**Kick-off: mobile heated parts washer**

Garages and small maintenance shops want to stop cleaning parts with solvent. They need a parts washer on wheels: a sink in which a mechanic washes parts with a warm, water-based fluid that is used again and again. Microbes in the fluid eat the oil. They work best at 35 to 45 °C.

We plan 2,000 a year, at a middle price.

**Use**
- It takes parts up to 430 x 370 mm and 25 kg, in a basin at least 120 mm deep. The rim is 900 to 1,150 mm above the floor.
- It holds at least 35 litres of fluid. Grit must not go round with it.
- The mechanic needs a stream that stays where it is aimed, and a hand brush fed with fluid. Each gives at least 5 L/min and can be shut off.
- A full tank warms from 15 °C to working temperature within 40 minutes.
- One person pushes it across a workshop floor and parks it. It may be 950 x 620 mm in plan and 25 kg empty.
- It drains by gravity into a hose and leaves no more than 2 litres. The user can then clean out the tank without tools.

**Supply and safety**
- 230 V, CEE 7/7 plug, no more than 10 A.
- Splash-proof to IP44. A single fault must not overheat the fluid, nor heat an empty tank.

**Making**
We have assembly benches, a machine shop, sheet-metal work and welding. Our regular suppliers do injection, rotational and blow moulding, thermoforming, castings, rubber, springs, die cutting, electronics and catalogue parts.

## Design

**What the memo asks in numbers**

I plan for 40 litres. Warming them by 23 K takes 40 x 4.19 x 23 = 3,850 kJ. In 40 minutes that needs 1.6 kW before losses, and 10 A allows 2.3 kW. A 2 kW heater does it in 32 minutes.

Full, with a 25 kg part, the washer weighs about 22 + 40 + 25 = 87 kg. On a rough floor two diagonal castors may carry all of it, 44 kg each. I choose castors rated for 60 kg.

**Sink over tank, on a wider foot**

The fluid must fall back by gravity, so the tank's level has to lie below the drain. A tank beside the sink could meet the plan size, but it would waste the room under the basin and shorten the basin. I stack them: base, tank, sink.

Castors could be screwed straight under the tank, which is 386 mm across at its foot. With 58 mm load plates they would fit only on a square of about 232 mm. A wheel can trail 30 mm inward, which leaves a support line 86 mm from the middle. The push bar is 448 mm from the middle, so 216 N x 86 / 362 = 51 N down on it would tip the empty washer. A separate base with four lobes puts the castors on a 392 mm square and raises this to 127 N.

The tank stands in the base's socket with 2 mm of room all round, and two pegs stop it from turning.

**Three hollow mouldings**

Sheet steel would need long welded seams, each to be leak-tested. Injection or blow moulds for an 800 mm sink are hard to pay back at 2,000 a year. Thermoforming gives one skin, so the underside and push bar would be extra pieces. Base, tank and sink are therefore rotationally moulded in HDPE, which stands up to the fluid. The process asks for an even wall, generous radii, draft and room between facing walls. Openings into the hollow are cut afterwards.

The tank and base have 5 mm walls, the sink 4 mm. The tank's section is about 11.2 dm² up to 290 mm and 12.7 dm² above, so 40 litres stand about 360 mm deep. The hoop stress is only 0.0035 MPa x 190 / 5 = 0.13 MPa. Higher up the tank flares at 45 degrees into a collar of about 452 x 446 mm, which carries the sink.

The sink's two skins are joined by four ribs under floor and well, where they fuse to 6.5 mm. Most of the grooves in the floor deepen toward the well. A 50 micron sock hangs in the drain and catches the grit. A spigot enters the tank's top with about 3 mm of room, and two 8 mm detent pins lock it.

**Everything electric lifts out**

A heater through the tank's wall would put a seal under the fluid and leave wiring on the tank. Instead, one control box sits in a pocket at the tank's side, held by two moulded catches. Heater, pump and level switch hang from it. Its underside is more than 200 mm above the full level, so none of its seals is under fluid.

The heater is a serpentine of 8 mm tube. About 1.8 m of it lies flat, so the surface load is 2,000 W / 450 cm² = 4.4 W/cm². A stainless bracket, 1.5 mm thick, is clamped to its two legs and carries the pump. A rubber buffer keeps the legs off the tank's wall.

A thermistor switches the heater on below 38 °C, and off about 2 K higher. A separate two-pole thermostat trips at 55 °C and is reset by hand. A float switch stops heater and pump when the level is low.

Box and lid are injection-moulded in flame-retardant ABS, 3 mm thick. The lid has only four screws, 236 mm apart along its length. It is therefore a deep shell, which stays stiff enough to press its foam gasket between them.

**Stream and brush**

A fixed spout cannot follow the work. Bought jointed hose can: 16 links, each bending up to 20 degrees, hold their pose by friction. A bought tap at its foot shuts the stream.

A 25 W submersible pump with a magnet rotor needs no shaft seal. It gives 0.25 bar when shut off, so both taps may be closed without a relief valve. The arched nozzle is about 0.73 m above the fluid, which takes 0.07 bar and leaves 0.18 bar for flow.

The brush needs its tap in the hand. A 1:5 taper plug is drawn into its seat by a spring: 2.4 N/mm x 8.5 mm = 20 N. At 0.25 bar the fluid can push the plug outward with about 5 N at most. The valve is PP and its lever acetal. Grip, valve, lever, hood and head are injection-moulded, as are the tank's handle and the hose clip.

**Castor seats**

Each M10 stem screws into a rivet nut in a hexagonal hole, so the nut cannot turn. The nut's flange is 2 mm thick. A 2 mm stainless ring round it takes the castor's head and spreads the load over a 58 mm circle. The same laser-cut ring goes under the nozzle's tap, so each washer uses five.

**Bought parts**

Bought parts include the castors, pump, heater, thermostat, level switch, panel controls, glands, connectors, jointed hose with its tap, drain cock, hoses, filter sock, pins and fasteners. The mains plug has a 30 mA earth-leakage trip.

**Order of assembly**

1. Rivet nuts, plates and castors go into the base.
2. Drain cock, cord clip and handle go on the tank, which is set over the base's pegs.
3. The electrical module is built and wired on the bench, then lowered into the tank until its catches snap in.
4. The pump's hose and tee follow. The sink gets its clip, tap and nozzle on the bench, then is seated and pinned.
5. The sock is hung, the brush parked and the last hoses clamped.

**Check against the memo**

- Part size: met. The floor is about 480 x 418 mm inside its edge radii, measured to the nozzle's pedestal. It is interrupted by the well.
- Basin depth: met, 132 mm at the tray in the front rim, 139 mm at the notches in the side rims and 162 mm elsewhere.
- Rim height: met, 1,050 mm.
- 25 kg part: missed while the tank is empty, because on the front rim the part tips the washer. Whether the sink bears it is to be tested, with warm fluid and over time, because HDPE creeps.
- Fluid: met, 40 litres. The sock keeps grit back; its service life is to be tested.
- 5 L/min at each tool: to be tested; I estimate up to 6. Both taps shut in a quarter turn. Whether the nozzle's joints hold their aim is also to be tested.
- Warm-up: met, 32 minutes before losses. The 8 in hand allow 0.4 kW of them; wetted wall and surface lose about 0.7 m² x 10 W/m²K x 23 K = 0.16 kW.
- Working temperature: 38 to 40 °C by its settings; to be tested in the bath.
- Plan size: met, 840 x 555 mm, with the push bar and both brake pedals turned outward; about 900 mm long while the tank's handle is swung out.
- Empty mass: met, 22 kg.
- Pushing and parking: two of the four castors have brakes; the pushing force is to be tested.
- Draining: met. About 1 litre stays below the cock's bore.
- Cleaning without tools: met. Pins, a wing clamp, catches and a snap clip all release by hand.
- Current: met, 2,025 W / 230 V = 8.8 A.
- IP44 and single faults: to be tested. If the heater's control sticks on, the fluid reaches 55 °C before the thermostat trips, 10 K above the microbes' best range. The fluid's maker must say whether they survive that; if not, the trip point must come down.
- Middle price: not costed.

This layout has some weak spots. The bar is for pushing, not leaning: 127 N down on it tips the empty washer, and about 360 N the full one. At the front rim, 350 mm from the middle, 216 N x 166 / 184 = 195 N tips the empty one, and a 25 kg part weighs 245 N. People will load both, so before release a longer base, within the memo's 950 mm and 25 kg, must carry the castors further out at front and rear, with the tank locked down in it. For the part alone, the front support line must lie more than 245 x 350 / (216 + 245) = 186 mm from the middle, where it now lies at 166. Still to be worked out are the margin over that, the load to allow on the bar, the moulding's shape and a lock that needs no hole below the fluid. The model still has the shorter base, without that lock. The float switch lets the heater run only from about 30 litres. The thermostat's reset and the fuse are reached only with the sink lifted off.

design.py (build123d, millimetres) builds the pieces and their assembly, and ends with product, the parts list, where each made piece names the folder of its shop programs. Its other words: bodies: what moves as one, the first standing still; joins: how the copies of a body hold; joints: a tree, each at 0 in the pose drawn; holds_by: the pair that keeps a setting, or hand, or load; loose: taken away before the rest moves; flexible: thin and springy; stops: copies that meet at the end of a range; rolls: how it runs on the floor; springs: their two ends; cables: drawn only; order: each copy with the way it comes from, and how far; show: about six seconds of the product at work; set: formed after fitting; along: threaded on before the wire is fixed; in_place: wound, tied or threaded where it sits; carries: the load of its use; yearly: how many are made in a year; spec: the ratings, loads, sizes and flows of such a product; harnesses: wires and cables with their ends, holds and runs, cut to length; fills: oil, gas, sand, potting or vacuum in a vessel, not drawn. Part 1 of 3:

FILE: design.py
"""Mobile heated parts washer: a sink on a 40 litre tank, on a base with castors."""
from math import asin, atan, cos, degrees, radians, sqrt, tan

from build123d import *


UP = (Align.CENTER, Align.CENTER, Align.MIN)
DOWN = (Align.CENTER, Align.CENTER, Align.MAX)
DRAFT = 1
RUBBER, SQUEEZED = 2, 1.6  # flat seals, free and fitted
FOAM, FOAM_SQUEEZED = 4, 2.4  # the lid's gasket

# Castors and base
WHEEL_D, WHEEL_W, HUB_D, CASTOR_H, TRAIL = 75, 25, 60, 100, 30
CASTOR_PLACES = [(x, y) for y in (-196, 196) for x in (-196, 196)]
RIVET_HEAD, RIVET_HOLE = 2, 13  # hexagonal M10 blind rivet nuts
BASE_Z, BASE_WALL, BASE_EDGE, BASE_EYE_R = CASTOR_H + RIVET_HEAD, 5, 8, 125
LOBE_R, LOBE_AT, LOBE_SUNK = 170, 142, 26
WEB_FOOT, WEB_TOP, WEB_H = 270, 222, 94
SOCKET_R, SOCKET_FLOOR, FOOT_EDGE = 195, 38, 10
OVAL_TURN, OVAL_RISE, OVAL_R, OVAL_DEPTH = 24, 26, 60, 2  # two shallow scoops in each lobe
PEG_AT, PEG_R, PEG_H, PEG_PLAY = 156, 14, 24, 2  # two pegs in the socket key the tank against turning
RIB_R, RIB_FROM, RIB_TO, RIB_ASIDE = 14, 160, 258, 52  # two ribs in the underside carry each castor

# Tank; heights are over its bottom
TANK_Z, TANK_WALL, TANK_H, TANK_R = BASE_Z + SOCKET_FLOOR, 5, 662, 193
BAND_R, BAND_H, BAND_SLOPE, SHOULDER_H = 206, 290, 0.16, 490
COLLAR, COLLAR_R = (-222, 230, -230, 216), 90
COLLAR_ENDS = (100, 4.7), (TANK_H, -0.2)  # height and growth of its outline: half a degree of draft
BOSS_X, BOSS_Y, BOSS_LOW, BOSS_HIGH = 48, -262, 396, 650
BOX_Y, SEAT_H = -42, 578
WINDOW = (130, 300, BOX_Y - 129, BOX_Y + 129)  # the control box's seat
PIVOT_Y, PIVOT_H, PIVOT_HOLE = -243, 598, 6.5
NICHE_X, NICHE_Y, NICHE_H, DRAIN_H = 36, 165, 100, 23  # the drain cock stands in a niche at the rear, and reaches through a notch of the base
OUTLET_X, HOSE_Z, CORD_X, CORD_GROOVE = -50, 761, 180, 11  # the mains cord lies in a groove in the tank's top
CORD_CLIP_X, CORD_CLIP_H, CORD_CLIP_OUT, CORD_CLIP_REACH = 70, 575, 9, 18  # and then in a snap clip on the collar's rear
PIN_XS, PIN_DROP, PIN_GRIP = (70, 0), 11.5, 45  # front and rear pins lock the spigot under the tank's top
PIN_PLAY_HOLE, PIN_HOLE, PIN_FUNNEL = 10, 8.5, 12.5  # a pin can lean in the tank's hole to find the spigot's
CATCH_YS, CATCH_HOLE, CATCH_BARB, CATCH_L = (-85, 85), 16, 0.6, 24  # two arrow catches clip the box into its seat
TANK_OPENINGS = [  # outline, corner radius, depth from the top
    ((-187, 122, -197, 187), 52, 12),  # takes the sink's spigot
    ((100, 178, -150, 58), 10, 93),  # heater and pump
    ((100, 158, 100, 150), 10, 12),  # the level switch's lead
    ((OUTLET_X - 12, OUTLET_X + 12, 170, 240), 10, 52)]  # hose

# Tank handle, about its pivot
BOW_CENTRE, BOW_R, BOW_CORNER, BOW_SLOPE, BOW_W = (146, 12), 264, 45, 13, 28
HANDLE_L, HANDLE_LIP_Y, HANDLE_EYE, HANDLE_WALL, HANDLE_EDGE, HANDLE_SWING = 193, -72, 11.5, 4, 3, 78
CHEEK_IN, CHEEK_OUT, BOW_OUT = 50.3, 53.8, 55.3
SLEEVE_D, SLEEVE_L, WASHER_T = 10, 6, 1.6  # the bolts clamp the tank's wall between washers; the handle turns on the sleeves

# Sink; heights are over its plinth's underside. A tier's outline is (side inset, front y, rear y, height)
SINK_Z, SINK_WALL, SINK_HALF, SINK_TAPER, FRONT_BOW = TANK_Z + TANK_H, 4, 265, 0.02, 1100
RIM_H, PEDESTAL_H, SHELF_H, FLOOR_H, WELL_H, UNDER_H, SPIGOT_H = 248, 195, 171, 86, 6, 53, -26
UPPER_TIER = (3, -350, 384, 155), (0, -377, 402, RIM_H)
LOWER_TIER = (19, -306, 320, UNDER_H), (15, -342, 352, 170)
BASIN = (39, -262, 332, FLOOR_H), (24, -277, 343, 320)
PLINTH, SPIGOT, GLAND_ROOM = (-220, 228, -228, 214), (-183, 118, -193, 183), (134, 200, -160, 150)
GLAND_ROOM_H = 60  # lets the mains cord bend over its gland at three diameters
SPIGOT_LEAN = 0.6  # its draft, at the pins' height
LEDGE, LEDGE_H, WELL = (-190, 190, -308, -200), 218, (-96, 96, -156, 76)
PEDESTAL_X, PEDESTAL_Y, SHELF_Y = -116, 236, 278
SOCK_Y, SOCK_D, POST_PITCH = -72, 80, (176, 216)
NOTCH_Y, NOTCH_H, NOTCH_R = 318, 242, 17
BAR_R, BAR_X, BAR_ROOT, BAR_TOP = 16, 136, (362, 231), (448, 245)
GROOVE_R, GROOVE_PITCH, DRAIN_Y, CROSS_YS = 10, 45, -40, (-200, 115, 160)
KISS = 6.5  # where the two skins fuse they are this thick
KISS_OFFS = [  # ribs of the underside that carry floor and well: outline and height of the mouth, of the face that they meet
    ((-130, 87, 108, 158), SPIGOT_H, (-112, 72, 133, 143), FLOOR_H), ((-97, 192, 229, 261), UNDER_H, (-88, 183, 240, 250), FLOOR_H),
    *[((x - 11, x + 11, -111, 31), SPIGOT_H, (x - 5, x + 5, -105, 25), WELL_H) for x in (-69, 69)]]
NOZZLE_AT, NOZZLE_HOLE, SPANNER_HOLE = (-162, 282), 20.5, 60
HOLDER_X, HOLDER_Y, HOLDER_D, HOLDER_SLOT, HOLDER_FLARE = 209, 372, 24, 18, 6.5
CLIP_H, CLIP_W, CLIP_TALL, CLIP_OUT, CLIP_WALL = 220, 36, 42, 27, 3.5
CLIP_SCREW_X, CLIP_HOLE, CLIP_NUT_HOLE, CLIP_NUT_HEAD = 10, 5.5, 7, 1  # M5 blind rivet nuts
P_CLIP_T, P_CLIP_REACH = 1.4, 17  # two P-clips hold the hoses under the sink, either side of the tee
P_CLIP_SCREWS = [(OUTLET_X + side * 48, NOZZLE_AT[1] + P_CLIP_REACH, UNDER_H) for side in (-1, 1)]

# Jointed hose, taps and brush
CUP_R, CUP_MOUTH, NECK_R, LINK_PITCH = 12, -2.9, 7.5, 20.5
LINK_WALL, BALL_TIGHT = 1.5, 0.15  # each thin socket is sprung over the ball below, which seals the joint and holds its pose
BALL_R, BORE_R = CUP_R - LINK_WALL, NECK_R - LINK_WALL
LINK_BENDS, NOZZLE_HEADING, LINK_SWING = [0] * 5 + [15] * 11 + [0], -78, 20  # the last is the tip's
TAP_THREAD, TAP_THREAD_L = 20, 16  # M20 x 1.5
FLANGE_D, FLANGE_T = 58, 2
TAP_BALL, TAP_TURN, TAP_HEADING, TAP_PLUG_R, TAP_PORT = 59, 90, 45, 7.5, 8
COCK_H, COCK_PLUG_R, COCK_PORT, COCK_L = 40, 11, 13, 90  # the drain cock
BARREL_H, BARREL_R, BARREL_FRONT, BARREL_BACK = 36, 11, 11, 9  # the brush's valve
PLUG_R, PLUG_SLOPE, TAPER_FRONT, TAPER_BACK, TIGHT = 7, 0.1, 7.5, -7, 0.01  # a 1:5 taper
RING_CORD, RING_SQUEEZED, RING_ROOM, FRONT_RING = 1.5, 1.2, 2.3, 15.5  # an O-ring seals each end of the plug
KNOB_T, LUG_H, LUG_ANGLE, LEVER_R, DISC_Z = 2.5, 2.8, 40, 13, BARREL_FRONT + 1  # the gap under the disc lets the taper find its seat
ARM_Z, ARM_L, PLUG_POCKET = 20.5, 50, 6.2
TAIL_D, TAIL_END, SPRING_D, SPRING_WIRE, SPRING_L, SPRING_FREE = 8, -17, 15, 1.1, 6, 14.5  # a spring draws the plug in with 20 N
TAIL_SEAT = 3.5  # the tail's end has no draft: it is the 8 mm h11 shaft that its push-on clip takes
BRUSH_HEADING, GRIP_R, GRIP_H, GRIP_TAIL, GRIP_SEAT, GRIP_SHOULDER, BEAD = 125, 19, 40, 45, 18, 1.5, 0.25
HEAD_Z, HEAD_THREAD, HEAD_PITCH, HEAD_THREAD_L = 56, 16, 2, 12  # the head screws onto the valve
HOOD_H, PLUG_IN_HOOD = GRIP_SEAT + HEAD_Z - GRIP_H - 0.3, GRIP_SEAT + BARREL_H - GRIP_H
HOOD_OUTSIDE = [(GRIP_R, 0), (GRIP_R - 2, HOOD_H - 2), (GRIP_R - 3.5, HOOD_H)]
HOOD_BOSS, HOOD_SEAT, HOOD_HOLE, HOOD_PILOT, HOOD_PILOT_L = 14.9, 18.3, 3.2, 2.3, 5.4  # a screw through the hood's side keys it to the valve
HEAD_R, COLLAR_DROP, HEAD_FLOOR, HEAD_H, HEAD_BORE, BRISTLE_R, BRISTLE_L = 22, 3, 3, 16, 5.4, 15.5, 56
HOSE_BORE, HOSE_D, HOSE_BEND, BARB_L, TEE_ARM, LOOP_Z = 12, 17, 40, 22, 12, 420

# Control box: x along its front, y up, z out of its mouth
BOX_L, BOX_H, BOX_D, BOX_WALL, BOX_CORNER, LID_T = 250, 80, 70, 3, 6, 25  # the lid is deep, to squeeze its gasket between the screws
BOX_MOUTH_X, BOX_Z = 204, TANK_Z + SEAT_H
LID_SCREWS, SCREW_SEAT, BUSH_PLAY = (BOX_L - 14, BOX_H - 14), FOAM_SQUEEZED + 2.4, 0.3
GASKET_W, GASKET_PAD, GASKET_HOLE = 4, 14, 6
BUTTON_X, LAMP_X, SELECTOR_X, PANEL_Y, PANEL_HOLE = -97, -51, 24, 0, 22.3  # IEC 60947-5-1, 22 mm
KEY_W, KEY_ACROSS = 3.2, 24.1  # the hole's notch
BUTTON_STROKE, SELECTOR_TURN = 4, 90
BUTTON_DEPTH, LAMP_DEPTH, SELECTOR_DEPTH = 52, 42, 45
CORD_GLAND, RESET, LEAD_GLAND = (-60, 50), (-23, 40), (80, 48)  # on the roof: along, back from the mouth
CORD_CLAMP_AT, CORD_CLAMP_REACH = (96, 14), 12  # a P-clip on the roof leads the cord into the tank's groove
CORD_CLAMP_D, CORD_CLAMP_W, CORD_CLAMP_T, CORD_CLAMP_H, CORD_CLAMP_BEND, CORD_CLAMP_HOLE, CORD_CLAMP_END = 8, 10, 1.2, 2.6, 1, 4.4, 17
FUSE_AT, FUSE_DEPTH, FUSE_TAB_PITCH = (-95, 16), 25, 7  # in the back wall, by the cord's entry and far from the 12 V side
CUT_OUT_SIZE, CUT_OUT_TAB_PITCH, RESET_NUT_H = (34, 28, 26), 8, 3
BOARD_L, BOARD_W, BOARD_T, BOARD_AT, BOARD_LIFT = 110, 52, 1.6, (59, 1.5), 6
BOARD_SCREWS, BOARD_PROP = [(-38.5, 22.5), (-3, -22), (51, 22), (51, -22)], (-42, -15)
MAINS_AT, MAINS_PITCH, PANEL_PLUG_AT, LEVEL_PLUG_AT = (-49, 18.75), 7.5, (44, -2), (44, 14.5)

# Wiring
CORD_D, PUMP_CORD_D, LEAD_D = 8.4, 7.6, 4.8  # mains cord, pump's cord, level switch's lead
GLAND_GRIP, JACKET_L = 15, 29  # a gland grips this far over the roof, and the jacket goes on so far from there
TAB_W, TAB_T, TAB_L = 6.3, 0.8, 8  # push-on tabs, IEC 61210
MOUNT_W, MOUNT_H, MOUNT_SEAT, MOUNT_PLAY = 12.5, 3.5, 0.7, 0.3  # self-adhesive mounts for cable ties, each in a shallow seat
BACK_MOUNT, SOLE_MOUNT = (-36, 0), (-48, 27)  # hold the mains wires in the box
LID_MOUNT = (26, -25)  # from each panel device; these hold the 12 V wires in the lid
CLAMP_PITCH, CLAMP_IN, BLOCK_W, BLOCK_H = 8, 5, 16, 14  # a panel device's two screw clamps take their wires from below

# What hangs under the box, in the product's frame
ROW_X, LEG_Y, PROBE_Y, SOCKET_Y = 155, -90, -56, -19
ROD_D, HEATER_Z, HEATER_X, HEATER_RUNS, HEATER_PITCH = 8, 235, 148, 6, 24
LEG_YS = (LEG_Y, LEG_Y + (HEATER_RUNS - 1) * HEATER_PITCH)
TERMINAL_TOP, EARTH_Y, EARTH_TOP, LUG_T = 26, LEG_Y - 26, 19, 0.8  # the heater's M4 earth stud has a hole of its own in the box
EARTH_NUT_H, LOCK_WASHER_T = 3.2, 0.5  # a toothed washer locks the nut on the cord's earth lug
BULB_D, BULB_L, BULB_X, BULB_LIFT, CAPILLARY_D = 6, 90, 20, 15, 4  # the cut-out's bulb, clipped over the second run
LEVEL_AT, LEVEL_STEM_L, LEVEL_HEAD_L, LEVEL_STUD_L = (-15, 52), 165, 18, 10  # the level switch stands in a hole of the bracket's shelf
FLOAT_Z, FLOAT_H, FLOAT_LIFT = 397, 26, 8
LEAD_CLIP_Z = 570  # holds its lead off the heater's cold leg, above the fluid
PUMP_Y, PUMP_Z, PUMP_SIZE, PUMP_OUTLET, PUMP_CORD_X = -28, 275, (60, 66, 100), -40, -15
SOCKET_L, COUPLING_D, COUPLING_L, PLUG_RING_L, PUMP_PLUG_L = 20, 17, 10, 30, 65  # the pump's plug hangs under the box, on an M17 x 1 ring
SHEET, BRACKET_W, BRACKET_H, BRACKET_SHELF = 1.5, 132, 110, 55
SHELF_HOLE, SHELF_HOLES = 6, [(x, y) for x in (-15, -30, -45) for y in range(-52, 53, 13)]
PUMP_SCREWS, SADDLE_REACH, SADDLE_T, SADDLE_BITE = (25, 80), 11, 0.8, 0.3
SADDLES = [(y, h, side) for y, side in zip(LEG_YS, (1, -1)) for h in (20, 98)]
BUFFER_D, BUFFER_L, BUFFER_Y, BUFFER_H = 15, 20, -73, 55  # keeps the heater off the tank's wall


# ---------------------------------------------------------------- shapes that several pieces share

def turned(*outline):
    """A round body from its (r, z) outline."""
    with BuildPart() as body:
        with BuildSketch(Plane.XZ):
            Polygon(*outline, align=None)
        revolve(axis=Axis.Z)
    return body.part


def make_ring(bore, outside, height):
    return turned((bore / 2, 0), (outside / 2, 0), (outside / 2, height), (bore / 2, height))


def make_nut(thread, flats, height):
    with BuildPart() as nut:
        with BuildSketch():
            RegularPolygon(flats / 2, 6, major_radius=False)
            if thread:
                Circle(thread / 2, mode=Mode.SUBTRACT)
        extrude(amount=height)
    return nut.part


def make_screw(d, length, head_d, head_h, key=0):
    """Pan head with a cross recess, or button head with a hexagon socket."""
    with BuildPart() as screw:
        Cylinder(head_d / 2, head_h, align=UP)
        fillet(screw.edges().sort_by(Axis.Z)[-1], 0.7 * head_h)
        Cylinder(d / 2, length, align=DOWN)
        with BuildSketch(Plane.XY.offset(head_h)):
            if key:
                RegularPolygon(key / 2, 6, major_radius=False)
            else:
                Rectangle(d, d / 4)
                Rectangle(d / 4, d)
        extrude(amount=-0.6 * head_h, mode=Mode.SUBTRACT)
    return screw.part


def bent(points, radius, d, bore=0):
    """A rod, tube or hose through the corners of its path."""
    with BuildPart() as rod:
        with BuildLine() as path:
            FilletPolyline(*points, radius=radius)
        with BuildSketch(Plane(points[0], z_dir=Vector(points[1]) - Vector(points[0]))):
            Circle(d / 2)
            if bore:
                Circle(bore / 2, mode=Mode.SUBTRACT)
        sweep(path=path.line)
    return rod.part


def barb():
    """Tail for a hose of 12 bore, from z = 0 downward."""
    r = HOSE_BORE / 2
    return turned((0, 0), (r, 0), (r, -10), (r + 0.7, -10.1), (r, -16), (r + 0.7, -16.1), (r - 0.3, 0.3 - BARB_L), (3, -BARB_L), (0, -BARB_L))


# ---------------------------------------------------------------- rotational mouldings
# Each form takes a skin: 0 gives the moulding's outside, its wall gives the inside.

def oblong(outline, z, grow=0):
    x0, x1, y0, y1 = outline
    return [(x, y, z) for y in (y0 - grow, y1 + grow) for x in (x0 - grow, x1 + grow)]


def tier(inset, front, rear, z):
    return [(side * (SINK_HALF - inset - SINK_TAPER * y), y, z) for y in (front, rear) for side in (-1, 1)]


def tub(low, high, corner, edge, skin, bowed=False):
    """A drafted block between two outlines, with round corners and edges."""
    with BuildPart() as block:
        ConvexPolyhedron(low + high)
        if bowed:
            (_, y0, z0), (_, y1, z1) = low[0], high[0]
            with Locations((0, FRONT_BOW, z0)):
                Cone(FRONT_BOW - y0 - 1, FRONT_BOW - y1 - 1, z1 - z0, align=UP, mode=Mode.INTERSECT)
        if skin:
            offset(amount=-skin, kind=Kind.INTERSECTION)
        fillet([e for e in block.edges() if e.bounding_box().size.Z > 1], corner - skin)
        fillet([e for e in block.edges() if e.bounding_box().size.Z < 1], edge - skin)
    return block.part


def post(foot, top, height, edge, skin):
    """A round-topped cone that starts under z = 0."""
    with BuildPart() as cone:
        with Locations((0, 0, -10)):
            Cone(foot - skin, top - skin, height + 10 - skin, align=UP)
        fillet(cone.edges().sort_by(Axis.Z)[-1], edge - skin)
    return cone.part


def capsule(start, end, r):
    """A round-ended rod between two points."""
    run = Vector(end) - Vector(start)
    with BuildPart() as rod:
        with BuildSketch(Plane(start, x_dir=run, z_dir=run.cross(Vector(0, 0, 1)).cross(run))):
            SlotCenterPoint((run.length / 2, 0), (0, 0), 2 * r)
            split(bisect_by=Plane.XZ)
        revolve(axis=Axis(start, run))
    return rod.part


def ribs(skin):
    towards = [Vector(place).normalized() for place in CASTOR_PLACES]
    return [capsule(*[toward * r + toward.cross(Vector(0, 0, aside)) - (0, 0, 1) for r in (RIB_FROM, RIB_TO)], RIB_R + skin)
            for toward in towards for aside in (-RIB_ASIDE, RIB_ASIDE)]


def pegs(play, skin):
    return [p * post(PEG_R + 1.5 + play, PEG_R - 1.5 + play, PEG_H + play, 7 + play, skin) for p in PolarLocations(PEG_AT, 2, 45)]


def base_form(skin):
    with BuildPart() as base:
        for plane in (Plane.XZ, Plane.YZ):  # the flat flanks between the lobes
            with BuildSketch(plane) as web:
                Polygon((-WEB_FOOT, -20), (WEB_FOOT, -20), (WEB_TOP, WEB_H), (-WEB_TOP, WEB_H), align=None)
                offset(amount=-skin, kind=Kind.INTERSECTION)
                fillet(web.vertices().group_by(Axis.Y)[-1], 10 - skin)
            extrude(amount=95, both=True)
        with PolarLocations(LOBE_AT, 4, 45), Locations(Location((0, 0, -LOBE_SUNK), (0, 0, 180))):
            Sphere(LOBE_R - skin)
        split(bisect_by=Plane.XY.offset(-5))
        Cylinder(SOCKET_R - 12, 400, mode=Mode.SUBTRACT)
        fillet([e for lobe in base.faces().filter_by(GeomType.SPHERE) for e in lobe.edges()
                if (e @ 0.5).Z > 0 and Vector((e @ 0.5).X, (e @ 0.5).Y).length > SOCKET_R - 11], 4 + skin)
        Cylinder(SOCKET_R - 11, 60, align=UP)
        split(bisect_by=Plane.XY.offset(skin))
        fillet(base.faces().sort_by(Axis.Z)[0].edges(), BASE_EDGE - skin)
        with BuildSketch(Plane.XZ) as socket:
            Polygon((0, SOCKET_FLOOR - skin), (SOCKET_R + skin, SOCKET_FLOOR - skin), (SOCKET_R + 3 + skin, 200), (0, 200), align=None)
            fillet(socket.vertices().group_by(Axis.Y)[0].sort_by(Axis.X)[-1], FOOT_EDGE + skin)
        revolve(axis=Axis.Z, mode=Mode.SUBTRACT)
        fillet(base.edges(Select.NEW), 7 - skin)
        Cylinder(BASE_EYE_R + skin, 200, mode=Mode.SUBTRACT)  # open middle
        fillet(base.edges(Select.NEW), BASE_EDGE - skin)
        add([Pos(0, 0, SOCKET_FLOOR) * peg for peg in pegs(0, skin)])
        fillet(base.edges(Select.NEW), 3 + skin)
        notch = (-NICHE_X, NICHE_X, 50, 320)
        add(tub(oblong(notch, SOCKET_FLOOR - 14), oblong(notch, 130, 1), 10, 6, -skin), mode=Mode.SUBTRACT)
        fillet(base.edges(Select.NEW), 6.5 - skin)
        add(ribs(skin), mode=Mode.SUBTRACT)
        fillet(base.edges(Select.NEW), 7 - skin)
        for turn in (-OVAL_TURN, OVAL_TURN):
            scoop = Location((0, 0, -LOBE_SUNK), (0, 0, turn)) * Rot(0, -OVAL_RISE, 0) * Pos(LOBE_R + OVAL_R - OVAL_DEPTH, 0)
            with PolarLocations(LOBE_AT, 4, 45), Locations(scoop):
                Cylinder(OVAL_R + skin, 70, mode=Mode.SUBTRACT)
    return base.part


def make_base():
    with BuildPart() as base:
        add(base_form(0))
        add(base_form(BASE_WALL), mode=Mode.SUBTRACT)
        with BuildSketch(), Locations(CASTOR_PLACES):
            RegularPolygon(RIVET_HOLE / 2, 6, major_radius=False)
        extrude(amount=2 * BASE_WALL, mode=Mode.SUBTRACT)
    return base.part


def tank_form(skin):
    with BuildPart() as tank:
        with BuildSketch(Plane.XZ) as shoulder:  # a band that flares at 45 degrees into the square collar
            Polygon((-20, 180), (BAND_R, 180), (BAND_R + 3, SHOULDER_H), (BAND_R + 133, SHOULDER_H + 130),
                    (BAND_R + 133, 700), (-20, 700), align=None)
            fillet([v for v in shoulder.vertices() if abs(v.Y - SHOULDER_H) < 1], 30)
            offset(amount=-skin, kind=Kind.INTERSECTION)
            split(bisect_by=Plane.YZ)
        revolve(axis=Axis.Z)
        split(bisect_by=Plane((0, 0, BAND_H + skin), z_dir=(BAND_SLOPE, 0, 1)))
        fillet(tank.edges().sort_by(Axis.Z)[0], 7 - skin)
        add(tub(*[oblong(COLLAR, *end) for end in COLLAR_ENDS], COLLAR_R, 10, skin), mode=Mode.INTERSECT)
        fillet(tank.edges(Select.NEW), 10 - skin)
        add(turned((0, skin), (TANK_R - skin, skin), (TANK_R + 3 - skin, 350), (0, 350)))
        fillet(tank.edges(Select.NEW), 2 + skin)
        fillet(tank.faces().sort_by(Axis.Z)[0].edges(), FOOT_EDGE - skin)
        low, high = [oblong((-x, x, NICHE_Y, 260), z) for x, z in ((NICHE_X + 1, -20), (NICHE_X - 3, NICHE_H))]
        add(tub(low, high, 10, 8, -skin), mode=Mode.SUBTRACT)
        fillet(tank.edges(Select.NEW), 7.5 - skin)
        add(pegs(PEG_PLAY, -skin), mode=Mode.SUBTRACT)
        fillet(tank.edges(Select.NEW), 7.5 - skin)
        boss = (-BOSS_X, BOSS_X, BOSS_Y, -150)
        add(tub(oblong(boss, BOSS_LOW), oblong(boss, BOSS_HIGH), 10, 8, skin))
        fillet(tank.edges(Select.NEW), 3 + skin)
        add(tub(oblong(WINDOW, SEAT_H), oblong(WINDOW, 700, 1), 8, 6, -skin), mode=Mode.SUBTRACT)
        fillet(tank.edges(Select.NEW), 7.5 - skin)
        with Locations((CORD_X, 160, TANK_H + 1)):
            Cylinder(CORD_GROOVE + skin, 200, rotation=(90, 0, 0), mode=Mode.SUBTRACT)
        fillet(tank.edges(Select.NEW), 7.5 - skin)
        with PolarLocations(88, 4):  # domes stiffen the bottom
            add(post(34, 28, 32, 20, -skin), mode=Mode.SUBTRACT)
        fillet(tank.edges(Select.NEW), 9 - skin)
    return tank.part


def pin_seats(outline, top):
    """Where the locking pins enter an outline's front and rear; z points outward."""
    return [Location((x, y, top - PIN_DROP), (angle, 0, 0)) for x, y, angle in zip(PIN_XS, outline[2:], (90, -90))]


def cord_clip_seat():
    """On the collar's rear; z points outward."""
    (z0, grow0), (z1, grow1) = COLLAR_ENDS
    lean = (grow0 - grow1) / (z1 - z0)
    return Location((CORD_CLIP_X, COLLAR[3] + grow0 - lean * (CORD_CLIP_H - z0), CORD_CLIP_H), (degrees(atan(lean)) - 90, 0, 0))


CATCH_SEATS = [(BOX_MOUTH_X - BOX_WALL / 2, BOX_Y + y, SEAT_H) for y in CATCH_YS]


def make_tank():
    with BuildPart() as tank:
        add(tank_form(0))
        add(tank_form(TANK_WALL), mode=Mode.SUBTRACT)
        for (x0, x1, y0, y1), corner, depth in TANK_OPENINGS:
            with BuildSketch(Plane.XY.offset(TANK_H)), Locations(((x0 + x1) / 2, (y0 + y1) / 2)):
                RectangleRounded(x1 - x0, y1 - y0, corner)
            extrude(amount=-depth, mode=Mode.SUBTRACT)
        with Locations((0, PIVOT_Y, PIVOT_H)):
            Cylinder(PIVOT_HOLE / 2, 3 * BOSS_X, rotation=(0, 90, 0), mode=Mode.SUBTRACT)
        with Locations((0, NICHE_Y, DRAIN_H)):
            Cylinder(NOZZLE_HOLE / 2, 4 * TANK_WALL, rotation=(90, 0, 0), mode=Mode.SUBTRACT)
        with Locations(pin_seats(COLLAR, TANK_H)):
            Cylinder(PIN_PLAY_HOLE / 2, 6 * TANK_WALL, mode=Mode.SUBTRACT)
        with Locations(CATCH_SEATS):
            Cylinder(CATCH_HOLE / 2, 4 * TANK_WALL, mode=Mode.SUBTRACT)
        with Locations(cord_clip_seat()):
            Cylinder(CLIP_NUT_HOLE / 2, 4 * TANK_WALL, mode=Mode.SUBTRACT)
    return tank.part


def shelf(skin):
    """The step along the basin's rear wall, which rises to the nozzle's pedestal."""
    with BuildPart() as step:
        with BuildSketch(Plane.XY.offset(60)) as plan:
            Polygon((-300, PEDESTAL_Y), (PEDESTAL_X, PEDESTAL_Y), (PEDESTAL_X, SHELF_Y), (300, SHELF_Y), (300, 380), (-300, 380), align=None)
            offset(amount=-skin, kind=Kind.INTERSECTION)
            for y, radius in ((PEDESTAL_Y, 30 - skin), (SHELF_Y, 10 + skin)):
                fillet(plan.vertices().sort_by_distance((PEDESTAL_X, y))[0], radius)
        extrude(amount=160, taper=2)
        with BuildSketch(Plane.XZ) as above:
            Polygon((-320, PEDESTAL_H), (-90, PEDESTAL_H), (0, SHELF_H), (320, SHELF_H), (320, 260), (-320, 260), align=None)
            fillet([v for v in above.vertices() if abs(v.X) < 100], 120)
            offset(amount=skin)
        extrude(amount=-400, mode=Mode.SUBTRACT)
        fillet([e for e in step.edges() if e.bounding_box().min.Z > SHELF_H - 8 and e.bounding_box().max.Y < 300], 8 - skin)
    return step.part


def basin(skin):
    with BuildPart() as room:
        add(tub(*[tier(*t) for t in BASIN], 22, 12, -skin))
        add(shelf(skin), mode=Mode.SUBTRACT)
        fillet(room.edges(Select.NEW), 5 + skin)
        add(tub(oblong(LEDGE, LEDGE_H), oblong(LEDGE, 285, 5), 14, 8, -skin))  # tray in the front rim
        fillet(room.edges(Select.NEW), 9 - skin)
    return room.part


def well(skin):
    with BuildPart() as room:
        add(tub(oblong(WELL, WELL_H), oblong(WELL, 110, 5), 14, 10, -skin))
        with Locations((0, (WELL[2] + WELL[3]) / 2)), GridLocations(*POST_PITCH, 2, 2):
            add(post(27, 24, 72, 8, skin), mode=Mode.SUBTRACT)
        fillet(room.edges(Select.NEW), 4 + skin)
    return room.part


def grooves(skin):
    """Channels in the floor, each end as (x, y, depth); they fall toward the well."""
    runs = [((n * GROOVE_PITCH, y, 2), (n * GROOVE_PITCH, DRAIN_Y, 4)) for n in (-4, -3, 3, 4) for y in (-225, 195)]
    runs += [((n * GROOVE_PITCH, 220, 1.5), (n * GROOVE_PITCH, 70, 3.5)) for n in (-1, 0, 1)]
    runs += [((side * 195, DRAIN_Y, 4.3), (side * 90, DRAIN_Y, 5)) for side in (-1, 1)]
    runs += [((-195, y, 1.8), (195, y, 1.8)) for y in CROSS_YS]
    return [capsule(*[(x, y, FLOOR_H + GROOVE_R - depth) for x, y, depth in run], GROOVE_R + skin) for run in runs]


def holder(x, skin):
    """A socket through the rear rim, with a slot that lets the tool's hose in."""
    with BuildPart() as socket:
        with BuildSketch(Plane.XY.offset(100)) as plan, Locations((x, HOLDER_Y)):
            Circle(HOLDER_D / 2 + skin)
            Rectangle(HOLDER_SLOT + 2 * skin, 60, align=(Align.CENTER, Align.MIN))
            fillet(plan.vertices().filter_by_position(Axis.Y, HOLDER_Y, HOLDER_Y + HOLDER_D), 10 - skin)
        extrude(amount=RIM_H)
    return socket.part


def sink_form(skin):
    with BuildPart() as sink:
        add(tub(*[tier(*t) for t in UPPER_TIER], 18, 8, skin, bowed=True))
        bar = [(-BAR_X, *BAR_ROOT), (-BAR_X, *BAR_TOP), (BAR_X, *BAR_TOP), (BAR_X, *BAR_ROOT)]
        for feature, mode, blend in (
                (tub(*[tier(*t) for t in LOWER_TIER], 18, 8, skin, bowed=True), Mode.ADD, 4),
                (tub(oblong(PLINTH, 0), oblong(PLINTH, 70, 1), COLLAR_R, 8, skin), Mode.ADD, 5),
                (tub(oblong(SPIGOT, SPIGOT_H), oblong(SPIGOT, 20, 2), 50, 8, skin), Mode.ADD, 3),
                (tub(oblong(GLAND_ROOM, -30), oblong(GLAND_ROOM, GLAND_ROOM_H, -2), 20, 8, -skin), Mode.SUBTRACT, 7),
                (basin(skin), Mode.SUBTRACT, 7.5),
                (well(skin), Mode.SUBTRACT, 7.5),
                (Pos(0, SOCK_Y) * Solid.make_cylinder(SOCK_D / 2 + 2 + skin, 100, Plane.XY.offset(-50)), Mode.SUBTRACT, 7),
                (Solid.make_cylinder(NOTCH_R + skin, 600, Plane((-300, NOTCH_Y, NOTCH_H), z_dir=(1, 0, 0))), Mode.SUBTRACT, 6.5),
                *[(holder(x, skin), Mode.SUBTRACT, HOLDER_FLARE) for x in (-HOLDER_X, HOLDER_X)],
                (bent(bar, 24, 2 * (BAR_R - skin)), Mode.ADD, 4)):
            add(feature, mode=mode)
            fillet(sink.edges(Select.NEW), blend + skin if mode == Mode.ADD else blend - skin)
        for mouth, low, top, face in KISS_OFFS:  # inside, the powder bridges from the rib's wall to the skin above
            add(tub(oblong(mouth, low - 15), oblong(top, face - KISS), 4, 1 - skin if skin else 2.5, -skin), mode=Mode.SUBTRACT)
            for joint, blend in zip(sink.edges(Select.NEW).group_by(Axis.Z), (7 - skin, 1.5 if face == FLOOR_H else 2.4)):
                fillet(joint, blend)
        for groove in grooves(skin):
            add(groove, mode=Mode.SUBTRACT)
    return sink.part


def clip_seat():
    """On the basin's rear wall; z points into the basin."""
    (_, _, y0, z0), (_, _, y1, z1) = BASIN
    lean = (y1 - y0) / (z1 - z0)
    return Location((0, y0 + lean * (CLIP_H - z0), CLIP_H), (90 - degrees(atan(lean)), 0, 0))


def make_sink():
    with BuildPart() as sink:
        add(sink_form(0))
        add(sink_form(SINK_WALL), mode=Mode.SUBTRACT)
        with Locations((*NOZZLE_AT, PEDESTAL_H)):
            Cylinder(NOZZLE_HOLE / 2, 4 * SINK_WALL, mode=Mode.SUBTRACT)
        with Locations((*NOZZLE_AT, UNDER_H)):  # lets the hose and a box spanner in
            Cylinder(SPANNER_HOLE / 2, 4 * SINK_WALL, mode=Mode.SUBTRACT)
        with Locations(P_CLIP_SCREWS, [clip_seat() * Pos(x, 0) for x in (-CLIP_SCREW_X, CLIP_SCREW_X)]):
            Cylinder(CLIP_NUT_HOLE / 2, 4 * SINK_WALL, mode=Mode.SUBTRACT)
        with Locations(pin_seats(SPIGOT, 0)), Locations((0, 0, SPIGOT_LEAN)):
            CounterSinkHole(PIN_HOLE / 2, PIN_FUNNEL / 2, 3 * SINK_WALL, 90)
    return sink.part


# ---------------------------------------------------------------- fittings of tank and sink

def bow(inset):
    """The handle's bowed side view, in y and z."""
    with BuildSketch() as side:
        with Locations(BOW_CENTRE):
            Circle(BOW_R - inset)
        with Locations(Rot(0, 0, -BOW_SLOPE) * Pos(0, HANDLE_EYE - inset)):
            Rectangle(900, 600, align=(Align.CENTER, Align.MAX), mode=Mode.INTERSECT)
        fillet(side.vertices().sort_by(Axis.X)[0], BOW_CORNER - inset)
    return side.sketch


def between_cheeks(half_width):
    """As wide as this at the tank, and drafted toward the front."""
    half_width += 150 * tan(radians(DRAFT))
    with BuildPart() as block:
        with BuildSketch(Location((0, HANDLE_EYE), 180)):
            Trapezoid(2 * half_width, 300, 90 - DRAFT)
        extrude(amount=2 * HANDLE_L, both=True)
    return block.part


def handle_hollow(wall, half_width):
    with BuildPart() as hollow:
        with BuildSketch(Plane.YZ):
            add(bow(wall))
            with Locations((HANDLE_LIP_Y, -50), (BOSS_Y - PIVOT_Y, -300)):  # open to the top and to the tank
                Rectangle(200, 400, align=Align.MIN)
        extrude(amount=80, both=True)
        add(between_cheeks(half_width), mode=Mode.INTERSECT)
    return hollow.part


def make_tank_handle():
    with BuildPart() as sunk:  # sunk cheeks leave a raised bow
        with BuildSketch(Plane.YZ):
            add(bow(BOW_W))
        extrude(amount=80, both=True)
        add(between_cheeks(CHEEK_OUT), mode=Mode.SUBTRACT)
    with BuildPart() as handle:
        with BuildSketch(Plane.YZ) as side:
            add(bow(0))
            with Locations((HANDLE_EYE, 0)):
                Rectangle(200, 2 * HANDLE_L, align=(Align.MAX, Align.CENTER), mode=Mode.INTERSECT)
            fillet(side.vertices().group_by(Axis.X)[-1], HANDLE_EYE)
        extrude(amount=80, both=True)
        add(between_cheeks(BOW_OUT), mode=Mode.INTERSECT)
        fillet(handle.edges(Select.NEW), HANDLE_EDGE)
        add([sunk.part, handle_hollow(HANDLE_WALL, CHEEK_IN)], mode=Mode.SUBTRACT)
        Cylinder(SLEEVE_D / 2 + 0.2, 3 * BOW_OUT, rotation=(0, 90, 0), mode=Mode.SUBTRACT)
    return handle.part


def make_hose_clip():
    with BuildPart() as clip:
        with BuildSketch(Plane.YZ) as side:
            Rectangle(CLIP_TALL, CLIP_OUT, align=(Align.CENTER, Align.MIN))
            fillet(side.vertices().group_by(Axis.Y)[-1], 13)
            fillet(side.vertices().group_by(Axis.Y)[0], CLIP_WALL + 1)
            offset(amount=-CLIP_WALL, mode=Mode.SUBTRACT)
            with Locations((0, CLIP_OUT)):
                Rectangle(HOSE_D - 1, CLIP_OUT, mode=Mode.SUBTRACT)
        extrude(amount=CLIP_W / 2, both=True, taper=DRAFT / 2)
        with GridLocations(2 * CLIP_SCREW_X, 0, 2, 1):
            Cylinder(CLIP_HOLE / 2, 3 * CLIP_WALL, mode=Mode.SUBTRACT)
            Cylinder(5.3, CLIP_NUT_HEAD, align=UP, mode=Mode.SUBTRACT)
    return clip.part


def make_p_clip():
    """Drawn closed: it lies on z = 0 with its screw at the origin, and the hose runs along x."""
    r = HOSE_D / 2
    with BuildPart() as clip:
        with BuildSketch(Plane.YZ):
            with Locations((-6, 0)):
                Rectangle(P_CLIP_REACH + 6, 2 * P_CLIP_T, align=Align.MIN)
            with Locations((P_CLIP_REACH, P_CLIP_T + r)):
                Circle(r + P_CLIP_T - 0.2)
                Circle(r - 0.2, mode=Mode.SUBTRACT)
        extrude(amount=6, both=True)
        Cylinder(CLIP_HOLE / 2, 6 * P_CLIP_T, mode=Mode.SUBTRACT)
    return clip.part


def make_cord_clamp():
    """A stock nylon P-clip, drawn closed: the cord runs along y above the origin, and the screw stands on +x."""
    t = CORD_CLAMP_T
    r, bend = (CORD_CLAMP_D + t) / 2, CORD_CLAMP_BEND + t / 2  # to the middle of the band
    loop, leg = r + t / 2, CORD_CLAMP_H - t / 2
    fall = asin((loop - leg - bend) / (r + bend))
    knee = (r + bend) * cos(fall)
    with BuildPart() as band:
        with BuildLine(Plane.XZ) as path:
            Line((CORD_CLAMP_END, t / 2), (0, t / 2))
            CenterArc((0, loop), r, -90, -270 - degrees(fall))
            CenterArc((knee, leg + bend), bend, 180 - degrees(fall), 90 + degrees(fall))
            Line((knee, leg), (CORD_CLAMP_END, leg))
        with BuildSketch(Plane(origin=(CORD_CLAMP_END, 0, t / 2), x_dir=(0, 1, 0), z_dir=(-1, 0, 0))):
            Rectangle(CORD_CLAMP_W, t)
        sweep(path=path.line)
        with Locations((CORD_CLAMP_REACH, 0)):
            Cylinder(CORD_CLAMP_HOLE / 2, 10, mode=Mode.SUBTRACT)
        fillet(band.edges().filter_by(Axis.Z).group_by(Axis.X)[-1], 0.4 * CORD_CLAMP_W)
    return band.part


def make_cord_clip():
    """Its screw is at the origin; the cord runs along y, and snaps in and out by hand."""
    r = CORD_D / 2
    with BuildPart() as clip:
        with BuildSketch(Plane.XZ):
            with Locations((-6, 0)):
                Rectangle(CORD_CLIP_REACH + 8, 2 * P_CLIP_T, align=Align.MIN)
            with Locations((CORD_CLIP_REACH, CORD_CLIP_OUT)):
                Rectangle(4, CORD_CLIP_OUT, align=(Align.CENTER, Align.MAX))
                Circle(r + P_CLIP_T)
                Circle(r - 0.1, mode=Mode.SUBTRACT)
                Polygon((0, 0), (2 * r, 2 * r), (-2 * r, 2 * r), align=None, mode=Mode.SUBTRACT)
        extrude(amount=6, both=True)
        Cylinder(CLIP_HOLE / 2, 6 * P_CLIP_T, mode=Mode.SUBTRACT)
    return clip.part


def make_pin():
    """Detent pin; the sprung ball at the end of its grip is left out, and its ring is drawn fixed."""
    with BuildPart() as pin:
        add(turned((0, 11.5), (2, 11.5), (4, 2.5), (6, 2.5), (6, 0), (4, 0), (4, -PIN_GRIP - 7.3), (2.8, -PIN_GRIP - 8.5), (0, -PIN_GRIP - 8.5)))
        with Locations((0, 0, 20.2)):
            Torus(11.6, 0.9, rotation=(0, 90, 0))
    return pin.part


def make_sock():
    r = SOCK_D / 2
    with BuildPart() as sock:
        Cylinder(r, 150, align=DOWN)
        fillet(sock.edges().sort_by(Axis.Z)[0], r - 8)
        offset(amount=-2, openings=sock.faces().sort_by(Axis.Z)[-1])
        add(make_ring(SOCK_D - 4, 128, 3))
    return sock.part


# ---------------------------------------------------------------- jointed hose, taps and brush

def cup():
    """The socket that snaps over a ball; the origin is the ball's centre."""
    with BuildPart() as body:
        Sphere(CUP_R)
        Sphere(BALL_R, mode=Mode.SUBTRACT)
        split(bisect_by=Plane.XY.offset(CUP_MOUTH))
    return body.part


def neck_and_ball(start, centre):
    with BuildPart() as body, Locations((0, 0, centre)):
        Sphere(BALL_R + BALL_TIGHT)
        Cylinder(NECK_R, centre - start, align=DOWN)
    return body.part


def make_link():
    with BuildPart() as link:
        add([cup(), neck_and_ball(NECK_R, LINK_PITCH)])
        Sphere(BALL_R, mode=Mode.SUBTRACT)
        with Locations((0, 0, LINK_PITCH)):
            Sphere(BALL_R + BALL_TIGHT - LINK_WALL, mode=Mode.SUBTRACT)
        Cylinder(BORE_R, 4 * LINK_PITCH, mode=Mode.SUBTRACT)
    return link.part


def make_tip():
    with BuildPart() as tip:
        add([cup(), turned((0, 7), (9.7, 7), (7.2, 13), (6.2, 17), (5, 32), (0, 32))])
        Sphere(BALL_R, mode=Mode.SUBTRACT)
        Cone(BORE_R + 0.5, 3.5, 32, align=UP, mode=Mode.SUBTRACT)
    return tip.part


def make_flange():
    """Under the nozzle's tap, and over each castor, where it spreads the load on the base."""
    return make_ring(NOZZLE_HOLE, FLANGE_D, FLANGE_T)


def plug_place(height):
    """The plug's z points out of its barrel, its y along the flow."""
    return Location((0, 0, height), (90, 0, 0))


def tap_foot(flats):
    """Thread and hexagon; the origin is the shoulder between them."""
    with BuildPart() as foot:
        add(make_nut(0, flats, 3))
        add(turned((0, -TAP_THREAD_L), (TAP_THREAD / 2, -TAP_THREAD_L), (TAP_THREAD / 2, 1), (9.5, 3), (9.5, 16), (NECK_R, 21), (0, 21)))
    return foot.part


def tap_body(pipe, height, r, port):
    """A bought quarter-turn tap with a plug of radius r; its seals and stops are left out."""
    with BuildPart() as body:
        add(pipe)
        with Locations(plug_place(height)):
            Cylinder(r + 3, 2 * r + 6)
            with Locations((0, 0, -r)):
                Cylinder(r, 3 * r, align=UP, mode=Mode.SUBTRACT)
        Cylinder(port / 2, 200, mode=Mode.SUBTRACT)
    return body.part


def make_tap_body():
    return tap_body([tap_foot(22), neck_and_ball(0, TAP_BALL), Pos(0, 0, -TAP_THREAD_L) * barb()], BARREL_H, TAP_PLUG_R, TAP_PORT)


def make_cock_body():
    spout = turned((0, 0), (9.5, 0), (9.5, COCK_L - 7), (10.3, COCK_L - 7), (9, COCK_L), (0, COCK_L))
    return tap_body([tap_foot(30), spout], COCK_H, COCK_PLUG_R, COCK_PORT)


def make_tap_plug(r, port):
    knob, face = r + 6.5, r + 6
    with BuildPart() as plug:
        add(turned((0, -r), (r, -r), (r, face - KNOB_T), (knob, face - KNOB_T), (knob, face), (0, face)))
        with BuildSketch(Plane.YZ.shift_origin((0, 0, face))) as wing:
            Rectangle(2 * knob - 1, 11, align=(Align.CENTER, Align.MIN))
            chamfer(wing.vertices().group_by(Axis.Y)[-1], 6)
        extrude(amount=2, both=True)
        Cylinder(port / 2, 3 * r, rotation=(90, 0, 0), mode=Mode.SUBTRACT)
    return plug.part


def sectors(inner, outer, height, start, angle):
    """Two opposite parts of a ring before the valve's barrel, in the plug's frame."""
    with BuildPart() as body:
        for heading in (start, start + 180):
            with BuildSketch(Plane.XZ.rotated((0, 0, heading))), Locations((inner, BARREL_FRONT)):
                Trapezoid(outer - inner, height, 90 - DRAFT, align=Align.MIN)
            revolve(axis=Axis.Z, revolution_arc=angle)
    return body.part


def on_taper(z, grow=0):
    return PLUG_R + PLUG_SLOPE * z + grow, z


GLAND_R, GLAND_Z = FRONT_RING / 2 + RING_SQUEEZED, TAPER_FRONT + 0.2  # the front O-ring's room in the barrel
HOOD_SCREW = Location((0, 0, BARREL_H), (0, -90, 0))  # on the valve; z points outward


def plug_seat():
    tail, back = TAIL_D / 2, TAPER_BACK - RING_ROOM
    return plug_place(BARREL_H) * turned(
        (0, -BARREL_BACK - 2), (tail + 0.12, -BARREL_BACK - 2), (tail + 0.16, back), (tail + RING_SQUEEZED - 0.03, back),
        (tail + RING_SQUEEZED + 0.03, TAPER_BACK - 0.5), on_taper(TAPER_BACK - 0.5), on_taper(GLAND_Z),
        (GLAND_R - 0.03, GLAND_Z), (GLAND_R + 0.03, BARREL_FRONT), (0, BARREL_FRONT))


def valve_bore():
    step, end = 2 - TAP_THREAD_L, -TAP_THREAD_L - BARB_L
    return turned((0, 90), (5.55, 90), (4.6, step), (3.8, step - 1), (3.55, end), (0, end))


def valve_moulding():
    """The brush's valve; the origin is the shoulder over its lower thread."""
    r, top, rim = HEAD_THREAD / 2, HEAD_Z + HEAD_THREAD_L, BARREL_R - 0.2
    with BuildPart() as body:
        with Locations(HOOD_SCREW):
            Cylinder(3, HOOD_BOSS + 1, align=UP)
        Cylinder(HOOD_BOSS, 2 * top, mode=Mode.INTERSECT)
        add(Pos(0, 0, -TAP_THREAD_L) * barb())
        add(turned((0, -TAP_THREAD_L), (HOSE_BORE / 2, -TAP_THREAD_L), (TAP_THREAD / 2, 0.4 - TAP_THREAD_L), (TAP_THREAD / 2, 0), (12, 0.2), (12, 2), (9.5, 3),
                   (9.5, 16), (NECK_R, 21), (NECK_R, HEAD_Z - 2), (r, HEAD_Z - 1), (r, top - 0.1), (5, top), (0, top)))
        with Locations(plug_place(BARREL_H)):
            add(turned((0, -BARREL_BACK - 2), (6.1, -BARREL_BACK - 2), (6.2, -BARREL_BACK), (rim, -BARREL_BACK), (BARREL_R, 0), (rim, BARREL_FRONT), (0, BARREL_FRONT)))
            add(sectors(GLAND_R + 0.3, rim, LUG_H, (TAP_TURN - LUG_ANGLE) / 2, LUG_ANGLE))  # stop lugs
        add([plug_seat(), valve_bore()], mode=Mode.SUBTRACT)
    return body.part


def make_valve():
    r, floor = HOOD_PILOT / 2, HOOD_BOSS - HOOD_PILOT_L
    with BuildPart() as valve:
        add(valve_moulding())
        with Locations(HOOD_SCREW):
            add(turned((0, floor - 0.6 * r), (r, floor), (r, GRIP_R), (0, GRIP_R)), mode=Mode.SUBTRACT)
    return valve.part


def port():
    """The slot across the lever's plug."""
    with BuildPart() as slot:
        with BuildSketch(Plane.YZ.offset(-40)):
            RectangleRounded(7, 9.7, 3)
        extrude(amount=49, taper=DRAFT / 2)
    return slot.part


def make_brush_lever():
    """A taper plug with a tail for its spring, a disc that the lugs stop, and an arm."""
    face, floor, tail, shoulder = DISC_Z + KNOB_T, ARM_Z + KNOB_T, TAIL_D / 2, GLAND_R - 0.15
    root = PLUG_POCKET - 0.2
    with BuildPart() as arm:
        with BuildSketch(Plane.XY.offset(root)), Locations((0, 12)):
            RectangleRounded(7, ARM_L + 12, 1.5, align=(Align.CENTER, Align.MAX))
        extrude(amount=24, taper=DRAFT)
        with BuildSketch(Plane.YZ):
            Polygon((-6, 14), (-6, root), (6, root), (6, 14), (12, 14), (12, 22), (0, 29.5), (-ARM_L, floor), (-ARM_L, ARM_Z), (-LEVER_R - 0.2, ARM_Z),
                    (-LEVER_R, DISC_Z), (-9, DISC_Z), align=None)
        extrude(amount=7, both=True, mode=Mode.INTERSECT)
    with BuildPart() as groove:  # cores the arm out to a channel
        with BuildSketch(Plane.XY.offset(30)), Locations((0, 9.5)):
            RectangleRounded(3, ARM_L + 5, 1, align=(Align.CENTER, Align.MAX))
        extrude(amount=PLUG_POCKET - 30, taper=DRAFT)
        with BuildSketch(Plane.YZ):
            Polygon((-ARM_L, 30), (-ARM_L, floor), (-10, floor), (-9.8, face), (-5.2, face), (-5, root), (5, root), (5.2, face), (10, face), (10, 30), align=None)
        extrude(amount=3, both=True, mode=Mode.INTERSECT)
    with BuildPart() as lever:
        add(turned((0, -PLUG_POCKET), (1.8, -PLUG_POCKET), (2, TAIL_END), (tail - 0.6, TAIL_END), (tail, TAIL_END + 0.6), (tail, TAIL_END + TAIL_SEAT),
                   (tail + 0.06, TAPER_BACK), on_taper(TAPER_BACK, TIGHT), on_taper(TAPER_FRONT, TIGHT),
                   (FRONT_RING / 2 + TIGHT, GLAND_Z + RING_ROOM), (shoulder, GLAND_Z + RING_ROOM),
                   (shoulder, DISC_Z), (LEVER_R, DISC_Z), (LEVER_R, face), (5.5, face), (5.3, PLUG_POCKET), (0, PLUG_POCKET)))
        add(sectors(shoulder, BARREL_R + 0.3, face - BARREL_FRONT, -(TAP_TURN + LUG_ANGLE) / 2, TAP_TURN + LUG_ANGLE), mode=Mode.SUBTRACT)
        add(arm.part)
        add([port(), groove.part], mode=Mode.SUBTRACT)
    return lever.part

def make_o_ring(bore):
    with BuildPart() as ring:
        Torus((bore + RING_CORD) / 2, RING_CORD / 2)
    return ring.part


def make_plug_spring():
    return make_ring(SPRING_D - 2 * SPRING_WIRE, SPRING_D, SPRING_L)


def make_grip():
    """The origin is the shoulder that rests in the flare of the sink's socket."""
    r, mouth = HOLDER_D / 2, GRIP_R - 2
    return turned((r - 2.2, -GRIP_TAIL), (r - 1.3, -GRIP_TAIL), (r - 0.7, 4 - GRIP_TAIL), (r - 0.3, 0), (r + GRIP_SHOULDER, 0), (r + 2.8, GRIP_SEAT - 3),
                  (GRIP_R - 0.3, GRIP_H - 7), (GRIP_R, GRIP_H), (mouth + 0.4, GRIP_H), (mouth, GRIP_H - 1), (mouth, GRIP_H - 2), (mouth + BEAD, GRIP_H - 2.6),
                  (mouth, GRIP_H - 4), (mouth - 0.3, GRIP_H - 6), (13, GRIP_SEAT + 0.3), (TAP_THREAD / 2, GRIP_SEAT), (TAP_THREAD / 2, 1), (9.35, 1))


def arch(r, side):
    """Round the plug's axis and open downward, on the hood's lever side (1) or its tail side (-1)."""
    with BuildPart() as body:
        with BuildSketch(Plane.XZ.offset(5 * side)) as outline:
            Polygon((-r, -4), (r, -4), (r - 0.5, PLUG_IN_HOOD + r), (0.5 - r, PLUG_IN_HOOD + r), align=None)
            fillet(outline.vertices().group_by(Axis.Y)[-1], r - 2)
        extrude(amount=GRIP_R * side)
    return body.part


def tail_room():
    return arch(SPRING_D / 2 + 1.3, -1) & turned((0, -4), (18.3, -4), (17.7, 30), (0, 30))


def hood_moulding():
    mouth, neck = GRIP_R - 2, HEAD_THREAD / 2 + 0.3  # the grip's mouth
    with BuildPart() as hood:
        add(turned((15.2, -4), (mouth - 0.2, -4), (mouth + BEAD, -2.6), (mouth, -2), (mouth, -1), (mouth + 0.4, 0), *HOOD_OUTSIDE,
                   (neck, HOOD_H), (neck, HOOD_H - 2), (14.8, HOOD_H - 2)))
        add(arch(SPRING_D / 2 + 3, -1) & turned((16, 0), (19.9, 0), (19.3, 30), (16, 30)))  # keeps fingers off the plug's tail
        add([arch(LEVER_R + 1, 1), tail_room()], mode=Mode.SUBTRACT)
    return hood.part


def make_hood():
    with BuildPart() as hood:
        add(hood_moulding())
        with Locations((0, 0, PLUG_IN_HOOD)):
            Cylinder(HOOD_HOLE / 2, GRIP_R, rotation=(0, -90, 0), align=UP, mode=Mode.SUBTRACT)
    return hood.part


def make_brush_head():
    """The origin is the mouth of its thread."""
    r, bore, seat = BRISTLE_R + 0.05, HEAD_THREAD / 2, HEAD_THREAD_L + SQUEEZED
    return turned((bore, 0), (HEAD_R - 2.7, 0), (HEAD_R - 2.5, -COLLAR_DROP), (HEAD_R, -COLLAR_DROP), (HEAD_R - 0.2, HEAD_FLOOR - 1), (r + 3, HEAD_FLOOR),
                  (r + 2, HEAD_H - 2), (r + 0.2, HEAD_H - 2), (r, HEAD_FLOOR), (bore + 3.2, HEAD_FLOOR), (bore + 2.8, HEAD_H), (HEAD_BORE - 0.1, HEAD_H),
                  (HEAD_BORE, seat), (bore, seat))


def make_bristles():  # a knot round the outlet
    hub, top = HEAD_THREAD / 2 + 3.3, HEAD_FLOOR + BRISTLE_L
    return turned((hub, HEAD_FLOOR), (BRISTLE_R, HEAD_FLOOR), (BRISTLE_R, top), (HEAD_BORE, top), (HEAD_BORE, HEAD_H), (hub, HEAD_H))


TEE_PORTS = [Rot(0, angle, 0) * Pos(0, 0, -TEE_ARM) for angle in (0, 90, -90)]  # pump, nozzle, brush


def make_crimp_ring():
    return make_ring(HOSE_D - 0.6, HOSE_D + 0.6, 8)


def make_wing_clamp():  # frees the pump's hose without a tool
    with BuildPart() as clamp:
        add(make_crimp_ring())
        with Locations((0, HOSE_D / 2 + 3.5, 4)):
            Box(16, 7, 8)
            with Locations((15, 0)):
                Box(14, 2, 20)
    return clamp.part


def make_tee():
    with BuildPart() as tee:
        with Locations(TEE_PORTS):
            Cylinder(7.5, TEE_ARM, align=UP)
            add(barb())
        with Locations(TEE_PORTS), Locations((0, 0, TEE_ARM)):
            Cylinder(4.5, TEE_ARM + BARB_L, align=DOWN, mode=Mode.SUBTRACT)
    return tee.part


# ---------------------------------------------------------------- control box and what hangs from it

ROOF = Location((0, BOX_H / 2, 0), (-90 - DRAFT, 0, 0))  # on the box's drafted walls, z outward, y toward its back
SOLE = Location((0, -BOX_H / 2, 0), (90 + DRAFT, 0, 180))
FUSE_IN_BOX = Location((*FUSE_AT, -BOX_D), (180, 0, 0))
SOLE_HOLES = [(LEG_YS[0], 14), (LEG_YS[1], 14), (PROBE_Y, 16), (SOCKET_Y, 20), (EARTH_Y, 4)]  # y in the product, thread
BOX_HOLES = [(ROOF * Pos(*at), d) for at, d in ((CORD_GLAND, 20), (RESET, 10), (LEAD_GLAND, 16), (CORD_CLAMP_AT, 4))] + [(FUSE_IN_BOX, 12)]
BOX_HOLES += [(SOLE * Pos(BOX_Y - y, BOX_MOUTH_X - ROW_X), d) for y, d in SOLE_HOLES]
BOARD_IN_BOX = Pos(*BOARD_AT, BOX_WALL + BOARD_LIFT - BOX_D)
BACK_SEAT, SOLE_SEAT = Pos(*BACK_MOUNT, BOX_WALL - BOX_D - MOUNT_SEAT), SOLE * Location((*SOLE_MOUNT, -BOX_WALL), (180, 0, 0))
LID_SEATS = [Pos(x, PANEL_Y, LID_T) * Location((*LID_MOUNT, MOUNT_SEAT - BOX_WALL), (180, 0, 0)) for x in (SELECTOR_X, LAMP_X, BUTTON_X)]


def box_room(depth):
    """What the box and its lid leave free between their walls and corner posts, from z = 0 downward."""
    with BuildPart() as room:
        with BuildSketch() as plan:
            Rectangle(BOX_L - 2 * BOX_WALL, BOX_H - 2 * BOX_WALL)
            with GridLocations(BOX_L, BOX_H, 2, 2):
                RectangleRounded(24, 24, 5, mode=Mode.SUBTRACT)
        extrude(amount=-depth, taper=DRAFT)
    return room.part
